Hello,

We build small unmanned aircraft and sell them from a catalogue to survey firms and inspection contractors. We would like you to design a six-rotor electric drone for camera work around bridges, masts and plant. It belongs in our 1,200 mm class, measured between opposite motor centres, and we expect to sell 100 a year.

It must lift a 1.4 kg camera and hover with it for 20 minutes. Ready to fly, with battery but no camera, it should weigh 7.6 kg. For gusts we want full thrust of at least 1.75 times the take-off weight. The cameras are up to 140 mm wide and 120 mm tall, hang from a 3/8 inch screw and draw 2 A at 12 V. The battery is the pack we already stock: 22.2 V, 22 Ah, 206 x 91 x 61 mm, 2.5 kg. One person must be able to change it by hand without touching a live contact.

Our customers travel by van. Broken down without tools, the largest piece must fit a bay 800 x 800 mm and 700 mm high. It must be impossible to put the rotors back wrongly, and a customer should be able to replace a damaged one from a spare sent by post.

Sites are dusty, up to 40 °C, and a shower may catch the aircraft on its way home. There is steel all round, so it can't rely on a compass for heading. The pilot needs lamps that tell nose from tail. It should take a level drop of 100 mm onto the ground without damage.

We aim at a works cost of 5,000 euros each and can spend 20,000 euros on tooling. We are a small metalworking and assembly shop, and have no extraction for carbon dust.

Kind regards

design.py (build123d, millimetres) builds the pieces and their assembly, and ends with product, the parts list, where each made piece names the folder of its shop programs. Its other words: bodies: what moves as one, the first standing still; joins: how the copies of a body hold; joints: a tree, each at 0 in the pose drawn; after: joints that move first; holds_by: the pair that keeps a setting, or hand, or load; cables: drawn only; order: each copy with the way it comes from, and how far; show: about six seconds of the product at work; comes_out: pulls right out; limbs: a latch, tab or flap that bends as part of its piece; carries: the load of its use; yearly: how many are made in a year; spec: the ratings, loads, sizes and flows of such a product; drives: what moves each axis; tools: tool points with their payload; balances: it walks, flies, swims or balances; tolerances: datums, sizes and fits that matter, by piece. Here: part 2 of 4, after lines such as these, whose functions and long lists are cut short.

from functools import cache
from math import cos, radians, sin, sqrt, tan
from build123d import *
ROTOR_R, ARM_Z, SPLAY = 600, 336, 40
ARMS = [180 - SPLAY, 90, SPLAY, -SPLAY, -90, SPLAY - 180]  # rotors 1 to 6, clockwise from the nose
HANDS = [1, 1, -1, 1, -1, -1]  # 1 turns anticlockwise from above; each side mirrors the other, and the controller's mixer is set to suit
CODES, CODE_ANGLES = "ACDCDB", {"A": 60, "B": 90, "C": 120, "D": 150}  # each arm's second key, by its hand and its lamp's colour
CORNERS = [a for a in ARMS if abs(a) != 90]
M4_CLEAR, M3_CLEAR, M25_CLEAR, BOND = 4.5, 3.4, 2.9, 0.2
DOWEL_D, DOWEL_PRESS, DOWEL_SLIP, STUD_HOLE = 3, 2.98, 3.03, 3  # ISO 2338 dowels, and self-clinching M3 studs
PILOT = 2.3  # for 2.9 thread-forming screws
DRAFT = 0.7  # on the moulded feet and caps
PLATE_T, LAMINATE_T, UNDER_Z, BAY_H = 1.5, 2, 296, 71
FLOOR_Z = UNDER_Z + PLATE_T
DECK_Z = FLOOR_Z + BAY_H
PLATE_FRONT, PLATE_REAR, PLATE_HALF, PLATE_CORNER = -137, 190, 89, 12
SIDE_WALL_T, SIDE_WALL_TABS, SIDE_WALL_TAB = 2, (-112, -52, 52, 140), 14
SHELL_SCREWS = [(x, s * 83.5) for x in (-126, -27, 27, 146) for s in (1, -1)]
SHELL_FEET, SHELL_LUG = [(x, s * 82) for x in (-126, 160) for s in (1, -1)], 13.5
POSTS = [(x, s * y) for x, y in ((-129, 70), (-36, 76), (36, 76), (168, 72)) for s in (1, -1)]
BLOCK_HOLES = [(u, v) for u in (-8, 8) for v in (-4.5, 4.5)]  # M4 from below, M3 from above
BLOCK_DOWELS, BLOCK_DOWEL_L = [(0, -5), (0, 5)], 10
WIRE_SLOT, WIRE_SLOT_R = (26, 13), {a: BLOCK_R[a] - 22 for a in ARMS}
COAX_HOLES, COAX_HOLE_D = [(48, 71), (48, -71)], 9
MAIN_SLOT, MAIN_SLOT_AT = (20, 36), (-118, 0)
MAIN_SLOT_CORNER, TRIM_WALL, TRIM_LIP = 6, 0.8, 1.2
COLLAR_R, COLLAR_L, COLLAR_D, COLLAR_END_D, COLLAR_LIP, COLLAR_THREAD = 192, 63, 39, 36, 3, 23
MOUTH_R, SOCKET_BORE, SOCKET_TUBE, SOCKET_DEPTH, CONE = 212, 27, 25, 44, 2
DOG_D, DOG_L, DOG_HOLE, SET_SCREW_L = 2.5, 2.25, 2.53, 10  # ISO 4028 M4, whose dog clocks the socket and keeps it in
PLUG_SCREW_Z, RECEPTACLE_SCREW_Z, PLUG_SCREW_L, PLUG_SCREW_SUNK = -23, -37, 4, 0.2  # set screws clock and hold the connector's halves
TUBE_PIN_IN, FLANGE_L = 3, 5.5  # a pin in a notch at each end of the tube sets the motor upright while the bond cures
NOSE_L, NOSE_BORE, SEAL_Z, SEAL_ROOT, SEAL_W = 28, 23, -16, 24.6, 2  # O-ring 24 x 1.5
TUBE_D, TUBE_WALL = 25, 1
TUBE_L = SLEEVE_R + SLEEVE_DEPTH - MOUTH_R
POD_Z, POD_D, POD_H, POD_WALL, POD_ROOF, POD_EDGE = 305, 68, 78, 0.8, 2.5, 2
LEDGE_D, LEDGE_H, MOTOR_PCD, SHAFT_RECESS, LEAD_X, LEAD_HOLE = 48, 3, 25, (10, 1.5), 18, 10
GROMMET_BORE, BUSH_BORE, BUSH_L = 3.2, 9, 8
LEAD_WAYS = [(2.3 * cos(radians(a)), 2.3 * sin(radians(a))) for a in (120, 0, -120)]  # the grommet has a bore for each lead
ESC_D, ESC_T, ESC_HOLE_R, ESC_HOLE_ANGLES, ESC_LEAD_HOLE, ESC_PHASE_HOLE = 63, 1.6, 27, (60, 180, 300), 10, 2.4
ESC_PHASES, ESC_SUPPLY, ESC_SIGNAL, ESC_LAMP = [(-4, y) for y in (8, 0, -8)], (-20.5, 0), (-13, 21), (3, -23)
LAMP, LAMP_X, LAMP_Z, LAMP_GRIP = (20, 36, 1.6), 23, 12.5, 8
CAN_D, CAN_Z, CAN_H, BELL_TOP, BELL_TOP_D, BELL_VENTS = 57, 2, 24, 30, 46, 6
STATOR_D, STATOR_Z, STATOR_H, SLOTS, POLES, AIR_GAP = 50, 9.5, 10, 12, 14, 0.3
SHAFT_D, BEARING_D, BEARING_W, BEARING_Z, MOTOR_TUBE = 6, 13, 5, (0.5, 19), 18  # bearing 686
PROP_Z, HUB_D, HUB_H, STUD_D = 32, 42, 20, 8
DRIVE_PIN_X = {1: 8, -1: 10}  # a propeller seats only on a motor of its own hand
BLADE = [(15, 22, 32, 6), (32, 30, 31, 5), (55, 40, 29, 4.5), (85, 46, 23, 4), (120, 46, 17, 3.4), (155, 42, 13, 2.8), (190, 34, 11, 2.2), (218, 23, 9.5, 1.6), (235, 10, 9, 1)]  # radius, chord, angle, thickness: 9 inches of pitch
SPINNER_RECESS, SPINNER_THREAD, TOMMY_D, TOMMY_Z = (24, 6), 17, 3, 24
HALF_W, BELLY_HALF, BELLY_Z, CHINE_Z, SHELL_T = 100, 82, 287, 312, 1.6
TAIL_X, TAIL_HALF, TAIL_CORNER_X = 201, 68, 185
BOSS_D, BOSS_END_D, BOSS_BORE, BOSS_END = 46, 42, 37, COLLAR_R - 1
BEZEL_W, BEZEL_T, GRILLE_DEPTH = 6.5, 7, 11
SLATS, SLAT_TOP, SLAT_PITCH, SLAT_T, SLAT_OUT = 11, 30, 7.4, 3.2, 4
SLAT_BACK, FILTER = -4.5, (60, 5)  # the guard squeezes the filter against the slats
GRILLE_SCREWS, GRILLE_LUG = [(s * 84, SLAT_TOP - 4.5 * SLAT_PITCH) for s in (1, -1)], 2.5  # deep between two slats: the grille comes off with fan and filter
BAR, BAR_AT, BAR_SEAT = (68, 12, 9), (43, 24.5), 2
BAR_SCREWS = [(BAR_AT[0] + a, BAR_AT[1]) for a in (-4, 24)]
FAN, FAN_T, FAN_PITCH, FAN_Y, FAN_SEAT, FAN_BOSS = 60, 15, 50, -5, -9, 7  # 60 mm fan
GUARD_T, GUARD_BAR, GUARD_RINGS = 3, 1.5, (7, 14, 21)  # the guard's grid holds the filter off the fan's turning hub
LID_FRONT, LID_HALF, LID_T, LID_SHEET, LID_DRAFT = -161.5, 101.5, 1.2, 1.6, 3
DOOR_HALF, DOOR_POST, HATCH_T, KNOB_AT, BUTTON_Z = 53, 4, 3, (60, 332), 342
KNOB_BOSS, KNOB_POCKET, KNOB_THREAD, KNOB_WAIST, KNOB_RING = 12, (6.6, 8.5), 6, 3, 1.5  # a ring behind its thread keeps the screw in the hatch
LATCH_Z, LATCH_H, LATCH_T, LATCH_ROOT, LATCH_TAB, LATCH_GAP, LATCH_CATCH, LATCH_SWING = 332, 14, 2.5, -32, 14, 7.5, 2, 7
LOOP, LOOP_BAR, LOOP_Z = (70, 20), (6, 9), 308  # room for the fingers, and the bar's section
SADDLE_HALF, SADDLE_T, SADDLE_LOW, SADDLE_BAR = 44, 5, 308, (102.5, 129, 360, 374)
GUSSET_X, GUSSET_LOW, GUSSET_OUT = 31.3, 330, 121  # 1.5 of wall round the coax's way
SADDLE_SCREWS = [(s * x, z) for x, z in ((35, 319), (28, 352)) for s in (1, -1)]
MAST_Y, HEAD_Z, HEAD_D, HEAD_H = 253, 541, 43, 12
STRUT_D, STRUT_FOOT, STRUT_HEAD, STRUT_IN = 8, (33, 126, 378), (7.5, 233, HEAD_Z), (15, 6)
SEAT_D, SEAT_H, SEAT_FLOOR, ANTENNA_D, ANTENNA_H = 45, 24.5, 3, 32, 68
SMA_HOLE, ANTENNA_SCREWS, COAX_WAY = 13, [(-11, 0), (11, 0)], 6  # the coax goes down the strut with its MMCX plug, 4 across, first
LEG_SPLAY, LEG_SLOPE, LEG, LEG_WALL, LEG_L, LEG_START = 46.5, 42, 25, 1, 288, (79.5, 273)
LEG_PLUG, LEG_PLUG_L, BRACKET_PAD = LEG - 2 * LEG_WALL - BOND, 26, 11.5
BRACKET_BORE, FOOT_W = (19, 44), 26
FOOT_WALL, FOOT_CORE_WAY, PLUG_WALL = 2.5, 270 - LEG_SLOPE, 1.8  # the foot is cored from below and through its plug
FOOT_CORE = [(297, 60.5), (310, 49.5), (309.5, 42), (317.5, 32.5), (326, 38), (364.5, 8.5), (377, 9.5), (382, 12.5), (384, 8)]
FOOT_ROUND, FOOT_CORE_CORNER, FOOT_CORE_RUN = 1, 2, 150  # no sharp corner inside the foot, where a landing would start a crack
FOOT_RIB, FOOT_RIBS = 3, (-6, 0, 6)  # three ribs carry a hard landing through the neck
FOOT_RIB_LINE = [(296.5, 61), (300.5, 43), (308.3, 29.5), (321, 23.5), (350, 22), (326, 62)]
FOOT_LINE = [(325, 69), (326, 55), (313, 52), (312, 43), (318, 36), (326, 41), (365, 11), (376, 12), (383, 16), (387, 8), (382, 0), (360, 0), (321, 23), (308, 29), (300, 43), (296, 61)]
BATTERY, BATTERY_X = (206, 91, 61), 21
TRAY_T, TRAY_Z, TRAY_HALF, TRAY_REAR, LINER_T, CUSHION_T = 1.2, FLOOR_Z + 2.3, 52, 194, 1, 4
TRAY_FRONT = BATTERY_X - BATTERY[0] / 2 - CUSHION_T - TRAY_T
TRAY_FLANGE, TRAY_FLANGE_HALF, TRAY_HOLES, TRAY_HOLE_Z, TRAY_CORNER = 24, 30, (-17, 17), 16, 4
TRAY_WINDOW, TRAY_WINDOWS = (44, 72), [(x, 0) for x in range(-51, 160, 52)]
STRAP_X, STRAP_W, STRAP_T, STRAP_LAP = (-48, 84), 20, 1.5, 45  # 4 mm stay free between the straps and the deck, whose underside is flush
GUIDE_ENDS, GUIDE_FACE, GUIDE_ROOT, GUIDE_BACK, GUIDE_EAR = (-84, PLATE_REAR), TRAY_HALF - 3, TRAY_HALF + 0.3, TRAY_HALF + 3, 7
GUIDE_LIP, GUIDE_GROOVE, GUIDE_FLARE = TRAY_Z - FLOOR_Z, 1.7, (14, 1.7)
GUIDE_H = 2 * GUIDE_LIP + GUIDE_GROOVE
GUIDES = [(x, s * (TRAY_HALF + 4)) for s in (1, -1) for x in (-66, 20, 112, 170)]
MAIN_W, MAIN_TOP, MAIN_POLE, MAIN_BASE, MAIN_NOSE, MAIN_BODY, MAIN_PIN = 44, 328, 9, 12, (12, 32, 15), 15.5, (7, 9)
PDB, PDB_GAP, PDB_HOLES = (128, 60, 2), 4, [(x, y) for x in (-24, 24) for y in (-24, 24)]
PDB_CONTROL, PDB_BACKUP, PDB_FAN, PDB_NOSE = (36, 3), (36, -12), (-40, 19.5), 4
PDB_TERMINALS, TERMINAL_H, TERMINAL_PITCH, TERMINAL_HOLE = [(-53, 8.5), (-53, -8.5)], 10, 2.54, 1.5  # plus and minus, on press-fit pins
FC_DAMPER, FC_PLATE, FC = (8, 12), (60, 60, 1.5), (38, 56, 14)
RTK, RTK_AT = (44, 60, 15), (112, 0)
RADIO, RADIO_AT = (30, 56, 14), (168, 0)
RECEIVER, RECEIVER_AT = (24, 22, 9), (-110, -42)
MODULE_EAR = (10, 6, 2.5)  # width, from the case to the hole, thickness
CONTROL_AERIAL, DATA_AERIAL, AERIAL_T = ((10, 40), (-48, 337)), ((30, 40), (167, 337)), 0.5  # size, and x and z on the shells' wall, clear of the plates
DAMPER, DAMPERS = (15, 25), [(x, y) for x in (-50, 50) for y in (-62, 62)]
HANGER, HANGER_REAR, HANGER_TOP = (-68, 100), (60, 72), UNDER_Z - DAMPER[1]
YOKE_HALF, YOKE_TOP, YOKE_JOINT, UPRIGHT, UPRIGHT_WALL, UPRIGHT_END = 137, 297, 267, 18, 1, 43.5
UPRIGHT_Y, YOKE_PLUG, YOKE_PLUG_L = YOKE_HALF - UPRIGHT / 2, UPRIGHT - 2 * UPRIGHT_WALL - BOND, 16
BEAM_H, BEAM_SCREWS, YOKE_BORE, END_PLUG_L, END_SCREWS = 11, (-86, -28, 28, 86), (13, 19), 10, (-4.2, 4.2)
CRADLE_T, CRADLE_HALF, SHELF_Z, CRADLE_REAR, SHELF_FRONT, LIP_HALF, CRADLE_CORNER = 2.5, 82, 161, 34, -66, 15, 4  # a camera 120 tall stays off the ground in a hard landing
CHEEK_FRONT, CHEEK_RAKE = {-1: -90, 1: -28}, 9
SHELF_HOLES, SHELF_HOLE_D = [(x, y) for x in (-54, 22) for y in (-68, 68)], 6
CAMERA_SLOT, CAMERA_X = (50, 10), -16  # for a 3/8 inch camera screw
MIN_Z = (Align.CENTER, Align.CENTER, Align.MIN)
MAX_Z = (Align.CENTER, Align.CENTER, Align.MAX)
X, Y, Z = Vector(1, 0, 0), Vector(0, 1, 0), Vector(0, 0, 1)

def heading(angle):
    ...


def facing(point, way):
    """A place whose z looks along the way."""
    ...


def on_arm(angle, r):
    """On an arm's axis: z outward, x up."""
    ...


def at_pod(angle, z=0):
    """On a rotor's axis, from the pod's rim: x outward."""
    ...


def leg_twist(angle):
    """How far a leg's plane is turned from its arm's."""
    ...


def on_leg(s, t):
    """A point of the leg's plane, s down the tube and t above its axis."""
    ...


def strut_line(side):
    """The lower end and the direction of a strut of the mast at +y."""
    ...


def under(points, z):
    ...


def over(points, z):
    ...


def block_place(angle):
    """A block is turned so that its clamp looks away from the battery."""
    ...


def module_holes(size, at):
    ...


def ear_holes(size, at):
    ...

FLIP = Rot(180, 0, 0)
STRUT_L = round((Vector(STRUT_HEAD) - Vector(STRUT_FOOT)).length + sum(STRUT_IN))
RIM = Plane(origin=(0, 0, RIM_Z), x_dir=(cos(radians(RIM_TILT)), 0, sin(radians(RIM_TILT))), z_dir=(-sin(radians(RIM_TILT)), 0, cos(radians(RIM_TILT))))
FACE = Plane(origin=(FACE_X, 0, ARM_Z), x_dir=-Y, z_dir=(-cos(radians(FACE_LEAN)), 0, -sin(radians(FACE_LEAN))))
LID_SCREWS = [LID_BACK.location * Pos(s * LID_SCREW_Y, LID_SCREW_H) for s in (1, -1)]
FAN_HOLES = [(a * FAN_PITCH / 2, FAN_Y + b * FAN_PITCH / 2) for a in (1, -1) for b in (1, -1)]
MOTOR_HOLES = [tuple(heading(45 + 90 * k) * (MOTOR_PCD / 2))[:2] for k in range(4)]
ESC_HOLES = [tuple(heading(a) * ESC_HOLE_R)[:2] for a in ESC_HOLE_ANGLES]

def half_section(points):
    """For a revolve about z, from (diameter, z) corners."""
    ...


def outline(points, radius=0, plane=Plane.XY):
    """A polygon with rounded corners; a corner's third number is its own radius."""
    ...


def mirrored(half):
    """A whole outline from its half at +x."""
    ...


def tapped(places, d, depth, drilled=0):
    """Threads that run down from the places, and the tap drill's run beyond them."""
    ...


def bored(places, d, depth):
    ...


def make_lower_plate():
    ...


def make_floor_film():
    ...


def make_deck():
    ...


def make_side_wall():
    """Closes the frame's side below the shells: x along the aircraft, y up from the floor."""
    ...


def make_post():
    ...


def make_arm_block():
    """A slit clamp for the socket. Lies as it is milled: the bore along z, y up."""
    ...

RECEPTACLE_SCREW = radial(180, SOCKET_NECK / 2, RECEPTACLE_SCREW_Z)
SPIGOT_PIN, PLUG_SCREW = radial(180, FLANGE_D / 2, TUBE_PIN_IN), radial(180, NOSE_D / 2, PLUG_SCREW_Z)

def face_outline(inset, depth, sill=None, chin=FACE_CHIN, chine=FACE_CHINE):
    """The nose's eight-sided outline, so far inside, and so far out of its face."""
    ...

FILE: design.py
def make_grille():
    edge, sill = BEZEL_W + 0.3, 2.3
    with BuildPart() as slats:
        loft([face_outline(edge + inset, depth, sill + 0.4) for inset, depth in ((0.4, SLAT_BACK), (0.4, 0), (3, SLAT_OUT))], ruled=True)
        with BuildSketch(Plane.XY.offset(SLAT_BACK)):
            with Locations(*[(0, SLAT_TOP - k * SLAT_PITCH) for k in range(SLATS)]):
                Rectangle(2 * HALF_W, SLAT_T)
        extrude(amount=20, mode=Mode.INTERSECT)
    with BuildPart() as grille:
        extrude(face_outline(edge, -1.5, sill), 1.5 - GRILLE_DEPTH)
        extrude(face_outline(edge + 1.8, 0, sill + 1.8), -GRILLE_DEPTH, mode=Mode.SUBTRACT)
        with BuildSketch(Plane.XY.offset(-1.6)):  # the blank top band
            add(face_outline(edge + 1, 0))
            split(bisect_by=Plane.XZ.offset(-SLAT_TOP), keep=Keep.BOTTOM)
        extrude(amount=-2)
        add(slats.part)
        with BuildSketch(Plane.XY.offset(-GRILLE_DEPTH)):  # a bulkhead round the fan: all air that comes in passes the filter
            add(face_outline(edge + 1, 0, sill + 1))
            with Locations((0, FAN_Y)):
                RectangleRounded(FAN + 0.6, FAN + 0.6, 4.3, mode=Mode.SUBTRACT)
        extrude(amount=0.9)
        with BuildSketch(Plane.XY.offset(-GRILLE_DEPTH)):  # its lip reaches past the guard and locates the fan
            with Locations((0, FAN_Y)):
                RectangleRounded(FAN + 2.4, FAN + 2.4, 5.2)
                RectangleRounded(FAN + 0.6, FAN + 0.6, 4.3, mode=Mode.SUBTRACT)
        extrude(amount=-GUARD_T)
        with Locations(*over(BAR_SCREWS, -GRILLE_DEPTH)):  # wells for the bar's screws
            Cylinder(4.2, GRILLE_DEPTH + SLAT_BACK, align=MIN_Z)
            Cylinder(3.2, GRILLE_DEPTH + SLAT_BACK, align=MIN_Z, mode=Mode.SUBTRACT)
        with Locations(*[(a, -3, SLAT_BACK) for a in (-62, -FAN_PITCH / 2, FAN_PITCH / 2, 62)]):  # ribs behind the slats
            Box(2, 86, 3, align=MIN_Z)
        with Locations(*[(*p, FAN_SEAT) for p in FAN_HOLES]):
            Cylinder(FAN_BOSS / 2, 8.5, align=MIN_Z)
        with Locations(*[(*p, -GRILLE_DEPTH) for p in GRILLE_SCREWS]):
            Box(10.5, 12, GRILLE_DEPTH - 2, align=MIN_Z)
        with BuildSketch(Plane.XY.offset(SLAT_BACK)):
            with Locations(BAR_AT):
                SlotOverall(*BAR[:2])
        extrude(amount=BAR_SEAT - SLAT_BACK)
        with BuildSketch(Plane.XY.offset(BAR_SEAT)):
            with Locations(BAR_AT):
                SlotOverall(BAR[0] + 0.6, BAR[1] + 0.6)
        extrude(amount=5, mode=Mode.SUBTRACT)
        bored([Pos(*p, FAN_SEAT) * FLIP for p in FAN_HOLES], PILOT, 7.7)
        with Locations(*[(*p, SLAT_OUT) for p in GRILLE_SCREWS]):
            CounterBoreHole(M3_CLEAR / 2, 3.2, SLAT_OUT + GRILLE_DEPTH - GRILLE_LUG, SLAT_OUT + GRILLE_DEPTH)
        bored([Pos(*p, BAR_SEAT) for p in BAR_SCREWS], 3.2, 12)
    return grille.part


def make_grille_bar():
    with BuildPart() as bar:
        with BuildSketch():
            SlotOverall(*BAR[:2])
        extrude(amount=BAR[2])
        fillet(bar.faces().sort_by(Axis.Z)[-1].edges(), 3)
        bored([Pos(a - BAR_AT[0], 0) * FLIP for a, _ in BAR_SCREWS], PILOT, 7.2)
    return bar.part


# ---- Masts
def make_saddle():
    inner, outer, low, high = SADDLE_BAR
    wall = Plane.XZ.offset(-HALF_W)
    with BuildPart() as saddle:
        extrude(outline(mirrored([(SADDLE_HALF - 5, SADDLE_LOW), (SADDLE_HALF, SADDLE_LOW + 5), (SADDLE_HALF, low + 2)]), 0, wall), -SADDLE_T)
        chamfer(saddle.faces().sort_by(Axis.Y)[-1].edges(), 1.5)
        extrude(outline([(inner, low - 1), (outer - 5, low + 1), (outer, low + 7), (outer - 3, high), (inner, high - 3)], 1.5, Plane.YZ), SADDLE_HALF - 1.6, both=True)
        for x in (GUSSET_X, 1.6 - SADDLE_HALF):  # gussets, which carry a knock on the mast and cover the coax
            extrude(outline([(inner, GUSSET_LOW), (HALF_W + SADDLE_T, GUSSET_LOW), (GUSSET_OUT, low + 2), (inner, low + 2)], 0, Plane.YZ.offset(x)), SADDLE_HALF - 1.6 - GUSSET_X)
        with Locations((0, HALF_W, low)):  # room for the shells' lip
            Box(3 * SADDLE_HALF, 2 * (LID_HALF - HALF_W + 0.3), 5, align=MIN_Z, mode=Mode.SUBTRACT)
        with Locations((0, inner, low + 3)):  # lightening, behind the lid's edge
            Box(44, 2 * (outer - inner - 7), 6.5, align=MIN_Z, mode=Mode.SUBTRACT)
        with Locations((0, HALF_W + 2, SADDLE_LOW + 2)):  # chin under the boss
            Box(22, 22, 2.5, align=(Align.CENTER, Align.MIN, Align.MIN))
        for side in (1, -1):
            start, way = strut_line(side)
            with Locations(facing(start - way * 3, way)):
                Cylinder(STRUT_D / 2 + 2.5, STRUT_IN[0] + 9, align=MIN_Z)
            bored([facing(start, -way)], STRUT_D + BOND, 30)
            bored([facing(start + way, way)], COAX_WAY, 42)  # way for the coax
        bored([on_arm(90, COLLAR_R)], BOSS_D + BOND, COLLAR_R - HALF_W - 2)
        bored([on_arm(90, COLLAR_R)], BOSS_BORE, COLLAR_R)
        with Locations(*[facing((x, HALF_W + SADDLE_T, z), Y) for x, z in SADDLE_SCREWS]):
            CounterBoreHole(M3_CLEAR / 2, 3.2, 1.5, SADDLE_T)
    return saddle.part


def make_side_boss():
    length = BOSS_END - HALF_W - 2
    with BuildPart() as boss:
        revolve(half_section([(BOSS_D - 1, 0), (BOSS_D, 0.5), (BOSS_D, 24), (BOSS_END_D, length - 0.6), (BOSS_END_D - 1.2, length), (BOSS_BORE, length), (BOSS_BORE, length - 3), (BOSS_END_D - 2.7, length - 5), (BOSS_D - 3, 24), (BOSS_D - 3, 0)]), Axis.Z)
    return boss.part


def make_mast_head():
    here = Vector(0, MAST_Y, HEAD_Z)
    with BuildPart() as head:
        Cylinder(HEAD_D / 2, HEAD_H, align=MIN_Z)
        chamfer(head.edges().sort_by(Axis.Z)[0], 1.5)
        ends = [(start + way * STRUT_L - here, way) for start, way in map(strut_line, (1, -1))]
        with Locations(*[facing(end, way) for end, way in ends]):
            Cylinder(STRUT_D / 2 + 2.2, 24, align=MAX_Z)
        bored([facing(end + way * 15, way) for end, way in ends], STRUT_D + BOND, 45)
        with BuildSketch(Plane.XY.offset(2.5)):  # room for the angled SMA plug
            with Locations((0, -4)):
                RectangleRounded(SMA_HOLE + 1, SMA_HOLE + 9, 5)
        extrude(amount=HEAD_H, mode=Mode.SUBTRACT)
        with Locations(*[Pos(*p) * FLIP for p in ANTENNA_SCREWS]):
            CounterBoreHole(M25_CLEAR / 2, 2.5, 3, HEAD_H)
    return head.part


SEAT_OUTSIDE = [(SEAT_D, 0), (SEAT_D, SEAT_H - 1.5), (SEAT_D - 3, SEAT_H)]
SEAT_INSIDE = [(ANTENNA_D + 1.3, SEAT_H), (ANTENNA_D + 0.3, SEAT_H - 0.5), (ANTENNA_D + 0.3, SEAT_FLOOR), (SMA_HOLE, SEAT_FLOOR)]


def make_antenna_seat():
    with BuildPart() as seat:
        revolve(half_section(SEAT_OUTSIDE + SEAT_INSIDE + [(SMA_HOLE, 0)]), Axis.Z)
        bored([Pos(*p, SEAT_FLOOR) for p in ANTENNA_SCREWS], M25_CLEAR, SEAT_FLOOR)
    return seat.part


# ---- Legs
def bracket_holes(twist, holes):
    """The places of the block's holes on the bracket's pad."""
    return [facing((p.X, UNDER_Z, -p.Y), Y) for p in (Vector(u, v).rotate(Axis.Z, -twist) for u, v in holes)]


def make_leg_bracket(twist):
    pad, half, plug = UNDER_Z - BRACKET_PAD, LEG / 2, LEG_PLUG / 2
    spigot = [on_leg(0, -half), on_leg(0, -plug), (*on_leg(LEG_PLUG_L, -plug), 1.5), (*on_leg(LEG_PLUG_L, plug), 1.5), on_leg(0, plug), on_leg(0, half)]
    with BuildPart() as bracket:
        with BuildSketch(Plane.XY.offset(-plug)):
            add(outline([(-13, UNDER_Z), (-13, pad, 1), (14, pad, 12), (*on_leg(-24, -half), 12), *spigot, (on_leg(-19, half)[0], UNDER_Z, 14)]))
            add(outline([on_leg(s, t) for s, t in ((2, 2.5 - plug), (LEG_PLUG_L - 2.5, 2.5 - plug), (LEG_PLUG_L - 2.5, plug - 2.5), (2, plug - 2.5))], 3.5), mode=Mode.SUBTRACT)  # lightening
            with Locations((43, UNDER_Z - 6.5)):
                SlotOverall(44, 7, mode=Mode.SUBTRACT)
        extrude(amount=LEG_PLUG)
        bored([facing(on_leg(LEG_PLUG_L, 0), heading(-LEG_SLOPE))], *BRACKET_BORE)
        bored(bracket_holes(twist, BLOCK_HOLES), M4_CLEAR, BRACKET_PAD + 2)
        bored(bracket_holes(twist, BLOCK_DOWELS), DOWEL_SLIP, BRACKET_PAD + 2)
    return bracket.part


def make_left_leg_bracket():
    return make_leg_bracket(leg_twist(SPLAY))


def make_right_leg_bracket():
    return make_leg_bracket(leg_twist(-SPLAY))


@cache
def foot_cores():
    """The two hollows of the foot, each drawn on to the outside of its mould, with their edges rounded."""
    half, start, slope = LEG_PLUG / 2 - PLUG_WALL, LEG_L - LEG_PLUG_L, tan(radians(DRAFT))
    down, way, tip = heading(-LEG_SLOPE), heading(FOOT_CORE_WAY), Vector(FOOT_CORE[-1])

    def drafted(z, width, at, grows):
        """The section of a slab about z, so wide at that run along the lower core's way."""
        corners = [(run, z + side * (width / 2 + grows * (run - at) * slope)) for run, side in ((-5, -1), (FOOT_CORE_RUN, -1), (FOOT_CORE_RUN, 1), (-5, 1))]
        return outline(corners, 0, Plane(origin=tip, x_dir=way, z_dir=way.cross(Z)))

    with BuildPart() as plug:
        with BuildSketch(Plane(origin=on_leg(start - 80, 0), x_dir=Z, z_dir=down)):
            RectangleRounded(2 * (half + 80 * slope), 2 * (half + 80 * slope), 3.5)
        extrude(amount=160, taper=DRAFT)
        sides = [(start - 80, -15, 0), (LEG_L + 25.5, -15, 0), (LEG_L + 37.5, 2.5, FOOT_CORE_CORNER), (LEG_L + 24.5, 15, 0), (start - 80, 15, 0)]
        extrude(outline([(*on_leg(s, t), r) for s, t, r in sides]), FOOT_W, both=True, mode=Mode.INTERSECT)
        end = [e for f in plug.faces() if f.normal_at().dot(down) > 0.5 for e in f.edges()]
        fillet([e for e in end if end.count(e) == 1], FOOT_ROUND)
    with BuildPart() as ribs:
        for z in FOOT_RIBS:
            extrude(drafted(z, FOOT_RIB, 28, -1), LEG_L, both=True)
        extrude(outline(FOOT_RIB_LINE), FOOT_W, both=True, mode=Mode.INTERSECT)
    with BuildPart() as under:
        mouth = [tuple(tip + heading(FOOT_CORE_WAY + 10) * 200)[:2], tuple(Vector(FOOT_CORE[0]) + heading(FOOT_CORE_WAY - 5) * 200)[:2]]
        floor = outline(FOOT_CORE + mouth, FOOT_CORE_CORNER)
        extrude(floor, FOOT_W, both=True)
        extrude(drafted(0, FOOT_W - 2 * FOOT_WALL, 20, 1), LEG_L, both=True, mode=Mode.INTERSECT)
        add(ribs.part, mode=Mode.SUBTRACT)
        along = [e for e in under.edges() if abs((e % 0.5).Z) < 0.5]
        fillet([e for e in along if floor.outer_wire().distance_to(tuple(e @ 0.5)[:2]) < 0.01], FOOT_ROUND)
    return plug.part, under.part


def make_foot():
    plug, start = LEG_PLUG / 2, LEG_L - LEG_PLUG_L
    spigot = [(*on_leg(s, t), r) for s, t, r in ((LEG_L, -FOOT_W / 2, 0), (LEG_L, -plug, 0), (start, -plug, 0.8), (start, plug, 0.8), (LEG_L, plug, 0), (LEG_L, FOOT_W / 2, 0))]
    with BuildPart() as foot:
        extrude(outline(spigot + FOOT_LINE, 2.5), FOOT_W / 2, taper=DRAFT)
        mirror(about=Plane.XY)
        with Locations(*[Pos(*on_leg(LEG_L, 0), s * (plug + 2)) * Rot(0, 0, -LEG_SLOPE) for s in (1, -1)]):  # the plug, bonded in the tube
            Box(LEG_L, 2 * FOOT_W, 4, align=(Align.MAX, Align.CENTER, Align.CENTER), mode=Mode.SUBTRACT)
        add(foot_cores(), mode=Mode.SUBTRACT)
    return foot.part


# ---- Battery tray
def bent_strip(line, t, radius):
    """The section of a bent sheet whose left face runs through the line's square corners."""
    points = [Vector(p) for p in line]
    ways = [(b - a).normalized() for a, b in zip(points, points[1:])]
    right = [Vector(w.Y, -w.X) * t for w in ways]
    turns = [0] + [1 if a.cross(b).Z > 0 else -1 for a, b in zip(ways, ways[1:])] + [0]
    shifts = [right[0]] + [a + b for a, b in zip(right, right[1:])] + [right[-1]]
    radii = {0: (0, 0), 1: (radius, radius + t), -1: (radius + t, radius)}
    return [(p.X, p.Y, radii[k][0]) for p, k in zip(points, turns)] + [((p + s).X, (p + s).Y, radii[k][1]) for p, s, k in zip(points, shifts, turns)][::-1]


def tray_cutouts():
    with BuildSketch() as cutouts:
        with Locations(*[(x, s * (BATTERY[1] + STRAP_T) / 2) for x in STRAP_X for s in (1, -1)]):
            SlotOverall(STRAP_W + 5, 3)
        with Locations(*TRAY_WINDOWS):
            RectangleRounded(*TRAY_WINDOW, 8)
    return cutouts.sketch


def tray_floor():
    front, rear = TRAY_FRONT + 2 * TRAY_T + 2, TRAY_REAR - 2 * TRAY_T - 2
    return outline([(x, y) for y, x in mirrored([(TRAY_HALF - 3, front), (TRAY_HALF, TRAY_FRONT + 16), (TRAY_HALF, rear)])], TRAY_CORNER)


def make_battery_tray():
    front, rear = TRAY_FRONT + TRAY_T, TRAY_REAR - TRAY_T
    with BuildPart() as tray:
        extrude(outline(bent_strip([(front, TRAY_FLANGE), (front, TRAY_T), (rear, TRAY_T), (rear, TRAY_FLANGE)], TRAY_T, TRAY_T), 0, Plane.XZ), TRAY_FLANGE_HALF, both=True)
        fillet(tray.faces().filter_by(Axis.Z).group_by(Axis.Z)[-1].edges().filter_by(Axis.X), TRAY_CORNER)
        extrude(tray_floor(), TRAY_T)
        extrude(tray_cutouts(), TRAY_T, mode=Mode.SUBTRACT)
        bored([facing((TRAY_REAR, y, TRAY_HOLE_Z), X) for y in TRAY_HOLES], M3_CLEAR, TRAY_REAR - TRAY_FRONT)
    return tray.part


def make_tray_liner():
    with BuildPart() as liner:  # laps every edge of the tray under the battery
        with BuildSketch():
            with Locations((BATTERY_X, 0)):
                RectangleRounded(*BATTERY[:2], 3)
            with Locations(*TRAY_WINDOWS[:3]):
                RectangleRounded(TRAY_WINDOW[0] - 4, TRAY_WINDOW[1] - 4, 6, mode=Mode.SUBTRACT)
        extrude(amount=LINER_T)
    return liner.part


def make_cushion():
    """On the tray's front flange, about the height of its screws."""
    with BuildPart() as cushion:  # stops the battery short of the screws' heads
        with BuildSketch():
            with Locations((0, -2.5)):
                RectangleRounded(2 * TRAY_FLANGE_HALF - 4, TRAY_FLANGE - 3, 3)
            with Locations(*[(y, 0) for y in TRAY_HOLES]):
                Circle(3.5, mode=Mode.SUBTRACT)
        extrude(amount=CUSHION_T)
    return cushion.part


def guide_plan():
    front, rear = GUIDE_ENDS
    ears = [p for x, y in GUIDES if y > 0 for p in ((x - GUIDE_EAR / 2, GUIDE_BACK, 2.1), (x - GUIDE_EAR / 2, y + GUIDE_EAR / 2, 2), (x + GUIDE_EAR / 2, y + GUIDE_EAR / 2, 2), (x + GUIDE_EAR / 2, GUIDE_BACK, 2.1))]
    return outline([(rear, GUIDE_FACE), (front, GUIDE_FACE), (front, GUIDE_BACK), *ears, (rear, GUIDE_BACK)])


def make_tray_guide():
    """A grooved rail with a flared mouth; turned over, it serves the other side."""
    (front, rear), (run, flare), half = GUIDE_ENDS, GUIDE_FLARE, GUIDE_GROOVE / 2
    lip = [(half, front), (half, rear - run), (half + flare, rear)]
    with BuildPart() as guide:
        extrude(guide_plan(), GUIDE_H / 2, both=True)
        extrude(outline([(x, z) for z, x in mirrored(lip)], 0, Plane.XZ), -GUIDE_ROOT, mode=Mode.SUBTRACT)
        tapped(over([p for p in GUIDES if p[1] > 0], GUIDE_H / 2), 3, GUIDE_H)
    return guide.part


LATCH_OUT = 0.7 - DOOR_HALF
LATCH_IN = LATCH_OUT + LATCH_T


def make_hatch():
    """x across, y up from the floor, z out of the tail."""
    low, high, half = FLOOR_Z - 3, DECK_Z + 1, DOOR_HALF + 2
    stay, barb, tip = LATCH_IN + LATCH_GAP, -DOOR_POST - 0.3, -DOOR_HALF - LATCH_CATCH
    latch = [(stay + 3, 1), (stay + 3, LATCH_ROOT - 4, 3), (LATCH_OUT, LATCH_ROOT - 4, 3), (LATCH_OUT, barb - 9), (tip, barb - 1), (tip, barb), (LATCH_OUT, barb), (LATCH_OUT, LATCH_TAB, 0.8),
             (LATCH_IN, LATCH_TAB, 0.8), (LATCH_IN, LATCH_ROOT, 1.5), (stay, LATCH_ROOT, 1.5), (stay, 1)]
    with BuildPart() as hatch:
        with BuildSketch():
            with Locations((0, (low + high) / 2)):
                RectangleRounded(2 * half, high - low, 5)
            with Locations((KNOB_AT[0] - 5, KNOB_AT[1])):
                SlotOverall(24, 16)
            with Locations((0, ARM_Z + 8)), GridLocations(40, 7, 2, 5):
                SlotOverall(34, 3.5, mode=Mode.SUBTRACT)
            with Locations((stay - 10, LATCH_Z)):
                Rectangle(20, LATCH_H + 1.2, mode=Mode.SUBTRACT)
        extrude(amount=HATCH_T)
        with Locations(*[(y, TRAY_Z + TRAY_HOLE_Z) for y in TRAY_HOLES]):
            Cylinder(4, TAIL_X - TRAY_REAR, align=MAX_Z)
        with Locations(KNOB_AT):
            Cylinder(5.5, KNOB_BOSS, align=MIN_Z)
        extrude(outline(latch, 0, Plane.XZ.offset(-LATCH_Z)), LATCH_H / 2, both=True)  # snaps shut as the drawer goes home; a thumb on its tab frees it
        reach, span = HATCH_T + LOOP[1], LOOP[0] / 2
        loop = [(span, 1, 0), (span, reach, 5), (-span, reach, 5), (-span, 1, 0), (-span - LOOP_BAR[0], 1, 0), (-span - LOOP_BAR[0], reach + LOOP_BAR[0]), (span + LOOP_BAR[0], reach + LOOP_BAR[0]), (span + LOOP_BAR[0], 1, 0)]
        extrude(outline(loop, 5 + LOOP_BAR[0], Plane.XZ.offset(-LOOP_Z)), LOOP_BAR[1] / 2, both=True)  # to draw and carry the battery, in line with the tray
        bored([Pos(y, TRAY_Z + TRAY_HOLE_Z, TRAY_REAR - TAIL_X) * FLIP for y in TRAY_HOLES], 4, 7.5)
        bored([Pos(*KNOB_AT, KNOB_BOSS)], M4_CLEAR, KNOB_BOSS)
        bored([Pos(*KNOB_AT) * FLIP], *KNOB_POCKET)
    return hatch.part


# ---- Payload frame
def make_damper_plate():
    with BuildPart() as plate:
        with BuildSketch():
            add(outline([(x, y) for y, x in mirrored([(HANGER[1], HANGER[0]), (HANGER[1], UPRIGHT / 2), (HANGER_REAR[1], HANGER_REAR[0])])], 8))
            with GridLocations(60, 0, 2, 1):
                RectangleRounded(42, 96, 8, mode=Mode.SUBTRACT)
            with Locations((-36, 84), (-36, -84)):
                SlotOverall(48, 14, mode=Mode.SUBTRACT)
        extrude(amount=LAMINATE_T)
        with Locations(*[(*p, LAMINATE_T) for p in DAMPERS + [(0, y) for y in BEAM_SCREWS]]):
            Hole(M3_CLEAR / 2)
    return plate.part


def yoke_outline(plugs=0):
    """x across the aircraft, y up from the floor; the ends run on by the plugs' length."""
    inner, top = YOKE_HALF - UPRIGHT, HANGER_TOP + BEAM_H
    half = [(inner, HANGER_TOP, 3.5), (inner, YOKE_JOINT - plugs), (YOKE_HALF, YOKE_JOINT - plugs), (YOKE_HALF, YOKE_TOP - 14, 2), (YOKE_HALF - 10, YOKE_TOP, 2), (HALF_W + 4, YOKE_TOP, 4), (HALF_W - 10, top, 8)]
    return outline(mirrored(half))


def make_yoke_beam():
    inner = YOKE_HALF - UPRIGHT
    with BuildPart() as beam:
        with BuildSketch(Plane.XY.offset(-UPRIGHT / 2)):
            add(yoke_outline())
            with Locations(*[(x, HANGER_TOP + BEAM_H / 2) for x in (-57, 0, 57)]):  # lightening
                SlotOverall(47, BEAM_H - 4, mode=Mode.SUBTRACT)
        extrude(amount=UPRIGHT)
        with BuildSketch(Plane.XY.offset(UPRIGHT / 2)):  # pockets in the rear face
            with Locations(*[(s * (inner - 3), YOKE_TOP - 13) for s in (1, -1)]):
                RectangleRounded(30, 21, 8)
        extrude(amount=2 - UPRIGHT, mode=Mode.SUBTRACT)
        with Locations(*[(s * UPRIGHT_Y, YOKE_JOINT - YOKE_PLUG_L / 2) for s in (1, -1)]):
            Box(YOKE_PLUG, YOKE_PLUG_L, YOKE_PLUG)
        bored([facing((s * UPRIGHT_Y, YOKE_JOINT - YOKE_PLUG_L, 0), -Y) for s in (1, -1)], *YOKE_BORE)  # lightening
        tapped([facing((y, HANGER_TOP, 0), -Y) for y in BEAM_SCREWS], 3, 7, 8.5)
    return beam.part


UPRIGHT_L = YOKE_JOINT - UPRIGHT_END


def make_upright():
    with BuildPart() as upright:
        with BuildSketch():
            Rectangle(UPRIGHT, UPRIGHT)
            Rectangle(UPRIGHT - 2 * UPRIGHT_WALL, UPRIGHT - 2 * UPRIGHT_WALL, mode=Mode.SUBTRACT)
        extrude(amount=UPRIGHT_L)
    return upright.part


def make_end_plug():
    with BuildPart() as plug:
        with BuildSketch():
            RectangleRounded(YOKE_PLUG, YOKE_PLUG, 1)
        extrude(amount=END_PLUG_L)
        chamfer(plug.faces().sort_by(Axis.Z)[-1].edges(), 0.5)
        tapped([Pos(0, y, END_PLUG_L) for y in END_SCREWS], 3, END_PLUG_L)
    return plug.part


CHEEK_LOW, CHEEK_HIGH = UPRIGHT_END + CRADLE_T + 2, SHELF_Z - 2 * CRADLE_T - 2

def cheek_outline(side):
    """x and height of a cheek, between its two bends."""
    front, bend = CHEEK_FRONT[side], max(CHEEK_FRONT[side], SHELF_FRONT)
    nose = [(bend, CHEEK_HIGH), (front - CHEEK_RAKE, CHEEK_HIGH, CRADLE_CORNER)] if front < bend else []
    lip = [(-LIP_HALF, CHEEK_LOW), (-LIP_HALF, CHEEK_LOW - 2), (LIP_HALF, CHEEK_LOW - 2), (LIP_HALF, CHEEK_LOW)]
    return [(bend, CHEEK_HIGH + 2), *nose, (front, CHEEK_LOW, CRADLE_CORNER), *lip, (CRADLE_REAR, CHEEK_LOW, CRADLE_CORNER), (CRADLE_REAR, CHEEK_HIGH + 2)]


def shelf_outline():
    half = CRADLE_HALF - 2 * CRADLE_T - 2
    return outline([(SHELF_FRONT, -half), (CRADLE_REAR, -half), (CRADLE_REAR, half), (SHELF_FRONT, half, CRADLE_CORNER)])


def make_payload_cradle():
    t, half = CRADLE_T, CRADLE_HALF
    with BuildPart() as cradle:
        extrude(Pos(0, 0, SHELF_Z) * shelf_outline(), -t)
        for s in (1, -1):
            front = max(CHEEK_FRONT[s], SHELF_FRONT)
            upper = bent_strip([(half - 10, SHELF_Z), (half, SHELF_Z), (half, SHELF_Z - 10)], t, t)
            lower = bent_strip([(half, UPRIGHT_END + 10), (half, UPRIGHT_END), (YOKE_HALF, UPRIGHT_END)], t, t)
            extrude(outline([(s * y, z, r) for y, z, r in upper], 0, Plane.YZ.offset(front)), CRADLE_REAR - front)
            extrude(outline([(s * y, z, r) for y, z, r in lower], 0, Plane.YZ), LIP_HALF, both=True)
            extrude(outline(cheek_outline(s), 0, Plane.XZ.offset(-s * (half - t / 2))), t / 2, both=True)
        fillet([e for e in cradle.edges().filter_by(Axis.Z) if abs(e.center().Y) > YOKE_HALF - t], CRADLE_CORNER)
        bored([Pos(*p, SHELF_Z) for p in SHELF_HOLES], SHELF_HOLE_D, t)
        bored([Pos(0, s * UPRIGHT_Y + y, UPRIGHT_END) for s in (1, -1) for y in END_SCREWS], M3_CLEAR, t)
        with BuildSketch(Plane.XY.offset(SHELF_Z)):
            with Locations((CAMERA_X, 0)):
                SlotOverall(*CAMERA_SLOT)
        extrude(amount=-t, mode=Mode.SUBTRACT)
    return cradle.part


# ---- Boards, bare
def make_controller_plate():
    with BuildPart() as plate:
        with BuildSketch():
            RectangleRounded(*FC_PLATE[:2], 6)
            RectangleRounded(28, 32, 6, mode=Mode.SUBTRACT)
        extrude(amount=FC_PLATE[2])
        with Locations(*[(*p, FC_PLATE[2]) for p in PDB_HOLES + module_holes(FC, (0, 0))]):
            Hole(M3_CLEAR / 2)
    return plate.part


def make_power_board():
    with BuildPart() as board:
        with BuildSketch():
            RectangleRounded(*PDB[:2], 6)
        extrude(amount=PDB[2])
        bored([Pos(*p, PDB[2]) for p in PDB_HOLES], 3.2, PDB[2])
        with Locations(*over(PDB_TERMINALS, PDB[2])), GridLocations(TERMINAL_PITCH, TERMINAL_PITCH, 4, 4):
            Hole(TERMINAL_HOLE / 2)
    return board.part


def make_speed_controller():
    with BuildPart() as board:
        Cylinder(ESC_D / 2, ESC_T, align=MIN_Z)
        bored([Pos(*p, ESC_T) for p in ESC_HOLES], 2.7, ESC_T)
        bored([Pos(LEAD_X, 0, ESC_T)], ESC_LEAD_HOLE, ESC_T)
        bored([Pos(*p, ESC_T) for p in ESC_PHASES], ESC_PHASE_HOLE, ESC_T)
    return board.part


def make_lamp_board():
    with BuildPart() as board:
        with BuildSketch():
            RectangleRounded(*LAMP[:2], 0.6)
        extrude(amount=LAMP[2])
    return board.part


# ---- Bought: the outrunner, from its seat on the pod
def make_motor_base():
    with BuildPart() as base:
        revolve(half_section([(BEARING_D, 0), (STATOR_D, 0), (STATOR_D, 3), (MOTOR_PCD + 7, 5.5), (MOTOR_TUBE + 2, 5.5), (MOTOR_TUBE + 2, STATOR_Z), (MOTOR_TUBE, STATOR_Z), (MOTOR_TUBE, BEARING_Z[1] + BEARING_W), (BEARING_D, BEARING_Z[1] + BEARING_W),
                              (BEARING_D, BEARING_Z[1]), (BEARING_D - 1.5, BEARING_Z[1]), (BEARING_D - 1.5, BEARING_Z[0] + BEARING_W), (BEARING_D, BEARING_Z[0] + BEARING_W)]), Axis.Z)
        bored([Pos(*p, 5.5) for p in MOTOR_HOLES], 3, 5.5)
        with PolarLocations(LEAD_X, 4):
            Cylinder(6.1, 6, align=MIN_Z, mode=Mode.SUBTRACT)
    return base.part


def make_motor_stator():
    with BuildPart() as stator:
        with BuildSketch(Plane.XY.offset(STATOR_Z)):
            Circle(STATOR_D / 2)
            Circle(STATOR_D / 2 - 1.5, mode=Mode.SUBTRACT)
            with PolarLocations(STATOR_D / 2, SLOTS, 180 / SLOTS):
                Rectangle(5, 2.5, mode=Mode.SUBTRACT)
            with PolarLocations(18, SLOTS):
                Rectangle(12, 3.4)
            Circle(13)
            Circle(MOTOR_TUBE / 2, mode=Mode.SUBTRACT)
        extrude(amount=STATOR_H)
    return stator.part


def make_motor_winding():
    with BuildPart() as winding:
        with BuildSketch(Plane.XY.offset(STATOR_Z + STATOR_H)):  # the ring that joins the coils
            Circle(14.5)
            Circle(12, mode=Mode.SUBTRACT)
        extrude(amount=1.2)
        for k in range(SLOTS):
            with BuildSketch(Plane(origin=heading(360 * k / SLOTS) * 13.6 + Z * (STATOR_Z + STATOR_H / 2), x_dir=Z, z_dir=heading(360 * k / SLOTS))):
                RectangleRounded(STATOR_H + 4.4, 7, 2)
                Rectangle(STATOR_H, 3.4, mode=Mode.SUBTRACT)
            extrude(amount=9.2)
    return winding.part


CAN_BORE = STATOR_D + 2 * AIR_GAP + 4


def make_motor_bell(hand):
    hub = BEARING_Z[1] + BEARING_W
    with BuildPart() as bell:
        revolve(half_section([(CAN_BORE, CAN_Z), (CAN_D, CAN_Z), (CAN_D, CAN_H), (BELL_TOP_D, BELL_TOP), (24, BELL_TOP), (24, PROP_Z), (SHAFT_D, PROP_Z), (SHAFT_D, hub), (8, hub), (8, hub + 1), (14, hub + 1), (18, BELL_TOP - 2), (BELL_TOP_D - 1, BELL_TOP - 2), (CAN_BORE, CAN_H - 0.7)]), Axis.Z)
        with Locations((0, 0, CAN_H + 0.5)), PolarLocations(HUB_D / 2 - 4.5, BELL_VENTS):  # vents under the propeller's hub
            Box(7, 10, 8, align=MIN_Z, mode=Mode.SUBTRACT)
        with Locations((0, 0, PROP_Z)), PolarLocations(DRIVE_PIN_X[hand], 2):
            Cylinder(1.5, 5, align=MIN_Z)
    return bell.part


def make_motor_magnets():
    with BuildPart() as magnets:
        with BuildSketch(Plane.XY.offset(STATOR_Z)):
            Circle(CAN_BORE / 2)
            Circle(STATOR_D / 2 + AIR_GAP, mode=Mode.SUBTRACT)
            with PolarLocations(STATOR_D / 2, POLES):
                Rectangle(3.6, 2.5, mode=Mode.SUBTRACT)
        extrude(amount=STATOR_H)
    return magnets.part


CLIP_Z, STUD_TOP = BEARING_Z[0] - 0.7, PROP_Z + HUB_H + SPINNER_THREAD - 2


def make_motor_shaft():
    with BuildPart() as shaft:
        revolve(half_section([(0, -1), (SHAFT_D, -1), (SHAFT_D, CLIP_Z), (5, CLIP_Z), (5, BEARING_Z[0]), (SHAFT_D, BEARING_Z[0]), (SHAFT_D, PROP_Z), (STUD_D, PROP_Z), (STUD_D, STUD_TOP - 1), (STUD_D - 2, STUD_TOP), (0, STUD_TOP)]), Axis.Z)
    return shaft.part


def make_ring(outside, bore, height):
    """Bearing rings, spacers, bushes, clips and carbon tubes."""
    with BuildPart() as ring:
        Cylinder(outside / 2, height, align=MIN_Z)
        Cylinder(bore / 2, height, align=MIN_Z, mode=Mode.SUBTRACT)
    return ring.part


# ---- Bought: the rest
def make_insert(d, length):
    with BuildPart() as insert:
        Cylinder((d + 1) / 2, length, align=MAX_Z)
        bored([Pos()], d, length)
    return insert.part


def make_propeller(hand):
    """hand 1 turns anticlockwise from above."""

    def aerofoil(r, chord, angle, thick):
        plane = Plane(origin=(0, r, HUB_H / 2), x_dir=(hand * cos(radians(angle)), 0, -sin(radians(angle))), z_dir=(0, -hand, 0))
        nose, tail = -0.45 * chord, 0.55 * chord
        upper = [(tail, 0.25), (nose + 0.7 * chord, 0.55 * thick), (nose + 0.35 * chord, 0.8 * thick), (nose + 0.08 * chord, 0.5 * thick), (nose, 0)]
        lower = [(nose + 0.08 * chord, -0.3 * thick), (nose + 0.35 * chord, -0.2 * thick), (nose + 0.7 * chord, -0.25), (tail, -0.25)]
        points = [plane.from_local_coords(p) for p in upper + lower]
        return Wire([Edge.make_spline(points, parameters=[0, 3, 6, 9, 10.5, 12, 15, 18, 21]), Edge.make_line(points[-1], points[0])])

    blade = Solid.make_loft([aerofoil(*row) for row in BLADE])
    with BuildPart() as propeller:
        Cylinder(HUB_D / 2, HUB_H, align=MIN_Z)
        with PolarLocations(0, 2):
            add(blade)
        bored([Pos(0, 0, HUB_H)], STUD_D + 0.05, HUB_H)
        bored([Pos(s * DRIVE_PIN_X[hand], 0) * FLIP for s in (1, -1)], 3.05, 6)
    return propeller.part


def make_arm_tube():
    with BuildPart() as tube:
        add(make_ring(TUBE_D, TUBE_D - 2 * TUBE_WALL, TUBE_L))
        with BuildSketch(Plane.YZ):  # both notches are cut in one clamping
            with Locations((0, 0), (0, TUBE_L)):
                SlotCenterToCenter(2 * TUBE_PIN_IN + 1, DOWEL_SLIP, rotation=90)
        extrude(amount=-TUBE_D, mode=Mode.SUBTRACT)
    return tube.part


def make_leg_tube():
    with BuildPart() as tube:
        with BuildSketch():
            RectangleRounded(LEG, LEG, 1.5)
            Rectangle(LEG - 2 * LEG_WALL, LEG - 2 * LEG_WALL, mode=Mode.SUBTRACT)
        extrude(amount=LEG_L)
    return tube.part


def make_o_ring(bore, cord):
    with BuildPart() as ring:
        Torus((bore + cord) / 2, cord / 2)
    return ring.part


def make_grommet():
    lip, waist = LEAD_HOLE + 2, LEAD_HOLE + 0.7
    with BuildPart() as grommet:
        revolve(half_section([(0, 1), (lip, 1), (lip, 0), (waist, 0), (waist, -POD_ROOF), (lip, -POD_ROOF), (lip, -POD_ROOF - 1), (0, -POD_ROOF - 1)]), Axis.Z)
        bored(over(LEAD_WAYS, 1), GROMMET_BORE, POD_ROOF + 2)
    return grommet.part


def make_edge_trim(opening):
    """Rubber channel round an opening of the deck."""
    with BuildPart() as trim:
        with BuildSketch(Plane.XY.offset(-TRIM_WALL)):
            offset(opening, TRIM_LIP)
            offset(opening, -TRIM_WALL, mode=Mode.SUBTRACT)
        extrude(amount=PLATE_T + 2 * TRIM_WALL)
        with BuildSketch():
            offset(opening, 2 * TRIM_LIP)
            add(opening, mode=Mode.SUBTRACT)
        extrude(amount=PLATE_T, mode=Mode.SUBTRACT)
    return trim.part


def make_dowel(length):
    with BuildPart() as dowel:
        Cylinder(DOWEL_D / 2, length, align=MIN_Z)
        chamfer(dowel.edges().filter_by(GeomType.CIRCLE), 0.3)
    return dowel.part


def make_stud(length):
    with BuildPart() as stud:
        Cylinder(STUD_HOLE / 2, length, align=MIN_Z)
        chamfer(stud.edges().sort_by(Axis.Z)[-1], 0.35)
    return stud.part


def make_lock_nut():
    with BuildPart() as nut:  # ISO 10511 M3
        with BuildSketch():
            RegularPolygon(2.75, 6, major_radius=False)
        extrude(amount=2.4)
        revolve(half_section([(0, 2.4), (5.2, 2.4), (4.4, 4), (0, 4)]), Axis.Z)
        bored([Pos(0, 0, 4)], 3, 4)
    return nut.part


def make_dog_screw():
    """From the root of its dog."""
    top = SET_SCREW_L - DOG_L
    with BuildPart() as screw:
        revolve(half_section([(0, -DOG_L), (DOG_D, -DOG_L), (DOG_D, 0), (4, 0.75), (4, top), (0, top)]), Axis.Z)
        with BuildSketch(Plane.XY.offset(top)):
            RegularPolygon(1, 6, major_radius=False)
        extrude(amount=-2, mode=Mode.SUBTRACT)
    return screw.part


ARM_POLES = [(0, 4), (0, -4), (5.5, 0)]  # plus, minus, and the four-pole signal insert
ARM_PLUG_L = 14


def make_arm_plug():
    with BuildPart() as plug:
        Cylinder((NOSE_BORE - 0.1) / 2, ARM_PLUG_L, align=MIN_Z)
        Cylinder(NOSE_BORE / 2 + 1.3, 1, align=MAX_Z)
        with Locations(*ARM_POLES):
            Cylinder(1.75, 9, align=MAX_Z)
        chamfer(plug.edges().group_by(Axis.Z)[0], 0.6)
        bored([Pos(0, 0, NOSE_L) * PLUG_SCREW], 3, PLUG_SCREW_L + PLUG_SCREW_SUNK)
    return plug.part


def make_arm_receptacle():
    with BuildPart() as receptacle:
        Cylinder((SOCKET_BORE - 0.1) / 2, SOCKET_DEPTH - NOSE_L - 1.5, align=MIN_Z)
        with Locations(*over(ARM_POLES, SOCKET_DEPTH - NOSE_L - 1.5)):
            CounterSinkHole(1.75, 2.4, 9, 90)
        bored([Pos(0, 0, SOCKET_DEPTH) * RECEPTACLE_SCREW], 3, PLUG_SCREW_L + PLUG_SCREW_SUNK)
    return receptacle.part


def make_antenna():
    with BuildPart() as antenna:
        Cylinder(ANTENNA_D / 2, ANTENNA_H, align=MIN_Z)
        fillet(antenna.edges().sort_by(Axis.Z)[-1], 2)
        Cylinder(4.5, 10.5, align=MAX_Z)  # SMA socket with its angled plug
        bored([Pos(*p) * FLIP for p in ANTENNA_SCREWS], 2.5, 6)
    return antenna.part


def make_module(size, ports, ears=False):
    """A cased unit with two ears or two M3 holes in its base, and keyed sockets: (x side, y, width)."""
    with BuildPart() as module:
        with BuildSketch():
            RectangleRounded(*size[:2], 3)
        extrude(amount=size[2])
        chamfer(module.faces().sort_by(Axis.Z)[-1].edges(), 1)
        if ears:
            with BuildSketch():
                SlotCenterToCenter(size[1] + 2 * MODULE_EAR[1], MODULE_EAR[0], rotation=90)
            extrude(amount=MODULE_EAR[2])
            bored(over(ear_holes(size, (0, 0)), MODULE_EAR[2]), M3_CLEAR, MODULE_EAR[2])
        else:
            bored(under(module_holes(size, (0, 0)), 0), 3, 7)
        for side, y, width in ports:
            with Locations((side * size[0] / 2, y, size[2] / 2)):
                Box(6, width, 4.4, mode=Mode.SUBTRACT)
    return module.part


def make_flight_controller():
    return make_module(FC, [(1, -21, 7), (1, 17, 7), (-1, -20, 6), (1, PDB_BACKUP[1], 9), (1, PDB_CONTROL[1], 16)])


def make_rtk_receiver():
    return make_module(RTK, [(-1, -22, 6), (-1, 0, 7), (-1, 22, 6), (1, 0, 7)], ears=True)


def make_data_radio():
    return make_module(RADIO, [(-1, 0, 7), (-1, -20, 5)], ears=True)


def make_control_receiver():
    return make_module(RECEIVER, [(1, 0, 7), (1, -7, 3)])


def make_aerial(size):
    with BuildPart() as aerial:
        with BuildSketch():
            RectangleRounded(*size, 1.5)
        extrude(amount=AERIAL_T)
    return aerial.part


def make_damper(d, height, thread):
    """A waisted rubber bobbin with an M3 bush at each end."""
    with BuildPart() as damper:
        revolve(half_section([(0, 0), (d, 0), (d, 2), (0.8 * d, height / 2), (d, height - 2), (d, height), (0, height)]), Axis.Z)
        bored([Pos(0, 0, height), FLIP], 3, thread)
    return damper.part


def make_battery():
    with BuildPart() as battery:
        Box(*BATTERY, align=MIN_Z)
        fillet(battery.edges(), 3)
    return battery.part


def make_strap():
    height = TRAY_T + LINER_T + BATTERY[2]
    with BuildPart() as strap:
        with BuildSketch(Plane.YZ):
            with Locations((0, height / 2)):
                RectangleRounded(BATTERY[1] + 2 * STRAP_T, height + 2 * STRAP_T, STRAP_T)
                Rectangle(BATTERY[1], height, mode=Mode.SUBTRACT)
            with Locations((BATTERY[1] / 2 + STRAP_T, height - STRAP_LAP / 2 - 2)):  # it closes at the side
                Rectangle(2 * STRAP_T, STRAP_LAP)
        extrude(amount=STRAP_W / 2, both=True)
    return strap.part


def make_battery_socket():
    """The live half, on the tray's front flange: its contacts lie deep in two bores that no finger or tool bridges."""
    with BuildPart() as socket:
        Box(MAIN_BASE, MAIN_W, 2 * (MAIN_TOP - TRAY_Z - TRAY_HOLE_Z), align=(Align.MAX, Align.CENTER, Align.CENTER))
        with BuildSketch(Plane.YZ.offset(-MAIN_BASE)):
            RectangleRounded(*MAIN_NOSE[1:], 4)
        extrude(amount=-MAIN_NOSE[0])
        chamfer(socket.faces().sort_by(Axis.X)[0].edges(), 1.2)
        bored([facing((-MAIN_BASE - MAIN_NOSE[0], s * MAIN_POLE, 0), -X) for s in (1, -1)], MAIN_PIN[0], MAIN_PIN[1] + 3)
        bored([facing((0, y, 0), X) for y in TRAY_HOLES], 3, 7)
    return socket.part


def make_battery_plug():
    """The dead half, on the floor: a flared shroud takes the socket's nose and centres it before the floating pins enter."""
    z, mouth = TRAY_Z + TRAY_HOLE_Z - FLOOR_Z, MAIN_NOSE[0] - 0.2
    with BuildPart() as plug:
        with Locations((-MAIN_BODY, 0, 0)):
            Box(MAIN_BODY + mouth, MAIN_W, MAIN_TOP - FLOOR_Z, align=(Align.MIN, Align.CENTER, Align.MIN))
        for x, play in ((0, 0.2), (mouth - 2.5, 0.2), (mouth, 2.2)):
            with BuildSketch(Plane.YZ.offset(x)):
                with Locations((0, z)):
                    RectangleRounded(MAIN_NOSE[1] + 2 * play, MAIN_NOSE[2] + 2 * play, 4 + play)
        loft(ruled=True, mode=Mode.SUBTRACT)
        with Locations(*[facing((0, s * MAIN_POLE, z), X) for s in (1, -1)]):
            Cone(MAIN_PIN[0] / 2, MAIN_PIN[0] / 2 - 0.5, MAIN_PIN[1], align=MIN_Z)
        bored(under([(-MAIN_BODY / 2, y) for y in TRAY_HOLES], 0), 3, 8)
    return plug.part


def make_fan():
    with BuildPart() as fan:
        with BuildSketch():
            RectangleRounded(FAN, FAN, 4)
            Circle(FAN / 2 - 1.5, mode=Mode.SUBTRACT)
            Circle(12)
            with GridLocations(FAN_PITCH, FAN_PITCH, 2, 2):
                Circle(1.7, mode=Mode.SUBTRACT)
        extrude(amount=-FAN_T)
        with Locations((0, 0, 1 - FAN_T)), PolarLocations(20, 4, 45):
            Box(19, 3, 2)
        with Locations((0, 0, -6)), PolarLocations(19, 7):
            Box(16, 13, 1, rotation=(35, 0, 0))
    return fan.part


def make_filter():
    with BuildPart() as foam:
        with BuildSketch():
            RectangleRounded(FILTER[0], FILTER[0], 4)
            with GridLocations(FAN_PITCH, FAN_PITCH, 2, 2):
                Circle(FAN_BOSS / 2, mode=Mode.SUBTRACT)
        extrude(amount=FILTER[1])
    return foam.part


def make_filter_guard():
    with BuildPart() as guard:
        with BuildSketch():
            RectangleRounded(FAN, FAN, 4)
            Circle(FAN / 2 - GUARD_BAR, mode=Mode.SUBTRACT)
            with GridLocations(FAN_PITCH, FAN_PITCH, 2, 2):
                Circle(M3_CLEAR / 2, mode=Mode.SUBTRACT)
        extrude(amount=-GUARD_T)
        with BuildSketch():  # the grid, on the filter's side
            for r in reversed(GUARD_RINGS):
                Circle(r + GUARD_BAR / 2)
                Circle(r - GUARD_BAR / 2, mode=Mode.SUBTRACT)
            with PolarLocations(0, 3):
                Rectangle(FAN - GUARD_BAR, GUARD_BAR)
        extrude(amount=-GUARD_BAR)
    return guard.part


def make_safety_button():
    with BuildPart() as button:
        revolve(half_section([(0, 3), (9, 3), (9, 1.5), (14, 1.5), (14, 0), (12, 0), (12, -10), (9, -10), (9, -14), (0, -14)]), Axis.Z)
    return button.part


def make_payload_socket():
    with BuildPart() as socket:
        revolve(half_section([(0, -4), (8, -4), (8, 4), (14, 4), (14, 0), (12, 0), (12, -10), (9, -10), (9, -14), (0, -14)]), Axis.Z)
    return socket.part


def make_panel_nut():
    with BuildPart() as nut:
        with BuildSketch():
            RegularPolygon(7, 6, major_radius=False)
            Circle(6, mode=Mode.SUBTRACT)
        extrude(amount=-2)
    return nut.part


KNOB_L = KNOB_BOSS + KNOB_THREAD


def make_thumb_screw():
    with BuildPart() as screw:  # a DIN 464 head on a DIN 7964 waisted shank
        revolve(half_section([(0, -KNOB_L), (3.1, -KNOB_L), (4, 0.5 - KNOB_L), (4, -KNOB_BOSS), (KNOB_WAIST, -KNOB_BOSS), (KNOB_WAIST, 0), (8, 0), (8, 6), (16, 6), (16, 9.5), (0, 9.5)]), Axis.Z)
    return screw.part


def make_screw(kind, d, length):
    heads = {"ISO4762": {2.5: [(4.5, 0), (4.5, 2.5)], 3: [(5.5, 0), (5.5, 3)], 4: [(7, 0), (7, 4)]},
             "ISO7380": {2.5: [(4.7, 0), (4.7, 0.2), (4.1, 0.7), (2.4, 1.35)], 3: [(5.7, 0), (5.7, 0.25), (5, 0.85), (3, 1.65)], 4: [(7.6, 0), (7.6, 0.33), (6.9, 0.88), (3.1, 2.2)]},
             "TAPPING": {2.2: [(4.2, 0), (4.2, 1), (2.8, 1.8)], 2.9: [(5.5, 0), (5.5, 1.4), (3.6, 2.4)]}, "ISO10642": {3: [(6.7, 0)]}, "ISO4026": {3: [(3, 0)]}}
    head = heads[kind][d]
    neck = [] if kind == "ISO4026" else [(d, (d - head[0][0]) / 2 if kind == "ISO10642" else 0)]
    tip = [(0.2 * d, -length), (d, 0.8 * d - length)] if kind == "TAPPING" else [(0.77 * d, -length), (d, 0.12 * d - length)]
    with BuildPart() as screw:
        revolve(half_section([(0, -length), *tip, *neck, *head, (0, head[-1][1])]), Axis.Z)
        with BuildSketch(Plane.XY.offset(head[-1][1])):
            RegularPolygon(d * (0.25 if kind == "ISO4026" else 0.31), 6, major_radius=False)
        extrude(amount=-0.36 * d, mode=Mode.SUBTRACT)
    return screw.part


# ---- Where the copies stand
LEFT_LEGS, RIGHT_LEGS = [a for a in CORNERS if leg_twist(a) > 0], [a for a in CORNERS if leg_twist(a) < 0]
LEGS = LEFT_LEGS + RIGHT_LEGS
MASTS = [Rot(0, 0, 0), Rot(0, 0, 180)]
MOTORS = [at_pod(a, POD_H) for a in ARMS]
ANTICLOCKWISE, CLOCKWISE = [[m for m, hand in zip(MOTORS, HANDS) if hand == way] for way in (1, -1)]
YOKE = Plane.YZ.location
TAIL = Plane.YZ.offset(TAIL_X).location
SADDLE_PLACES = [m * facing((x, HALF_W, z), Y) for m in MASTS for x, z in SADDLE_SCREWS]
HATCH_PLACES = [facing((TRAY_REAR, y, TRAY_Z + TRAY_HOLE_Z), -X) for y in TRAY_HOLES]
SHELL_INSERTS = SADDLE_PLACES + [Pos(*p, DECK_Z) for p in SHELL_SCREWS] + [RIM.location * p * Pos(0, 0, -LID_T) for p in LID_SCREWS] + [FACE.location * Pos(*p, -GRILLE_DEPTH) for p in GRILLE_SCREWS] + under(SHELL_FEET, FLOOR_Z)
ROOTS = [on_arm(a, MOUTH_R) for a in ARMS]
SUNK = Pos(0, 0, -PLUG_SCREW_SUNK)


def roots(code, angles=ARMS):
    return [root for root, a, own in zip(ROOTS, ARMS, CODES) if own == code and a in angles]


def on_wall(aerial):
    x, z = aerial[1]
    return Plane(origin=(x, SHELL_T - HALF_W, z), x_dir=X, z_dir=Y).location


def copies(shape, places):
    return [place * shape for place in places]


if __name__ == "__main__":
    button_m3 = {length: make_screw("ISO7380", 3, length) for length in (6, 8)}
    assembly = Compound(children=[
        Pos(0, 0, UNDER_Z) * make_lower_plate(),  # Lower plate-1
        Pos(0, 0, FLOOR_Z) * make_floor_film(),  # Floor film-1
        Pos(0, 0, DECK_Z) * make_deck(),  # Deck-1
        *copies(make_edge_trim(SlotOverall(*WIRE_SLOT, rotation=90)), [Rot(0, 0, a) * Pos(WIRE_SLOT_R[a], 0, DECK_Z) for a in ARMS]),  # Arm lead trim
        Pos(*MAIN_SLOT_AT, DECK_Z) * make_edge_trim(RectangleRounded(*MAIN_SLOT, MAIN_SLOT_CORNER)),  # Main lead trim-1
        *copies(make_edge_trim(Circle(COAX_HOLE_D / 2)), over(COAX_HOLES, DECK_Z)),  # Coax trim
        *copies(make_side_wall(), [Plane.XZ.offset(-y).location for y in (PLATE_HALF, SIDE_WALL_T - PLATE_HALF)]),  # Side wall
        *copies(make_post(), over(POSTS, FLOOR_Z)),  # Post
        *copies(make_arm_block(), [block_place(a) for a in ARMS]),  # Arm block
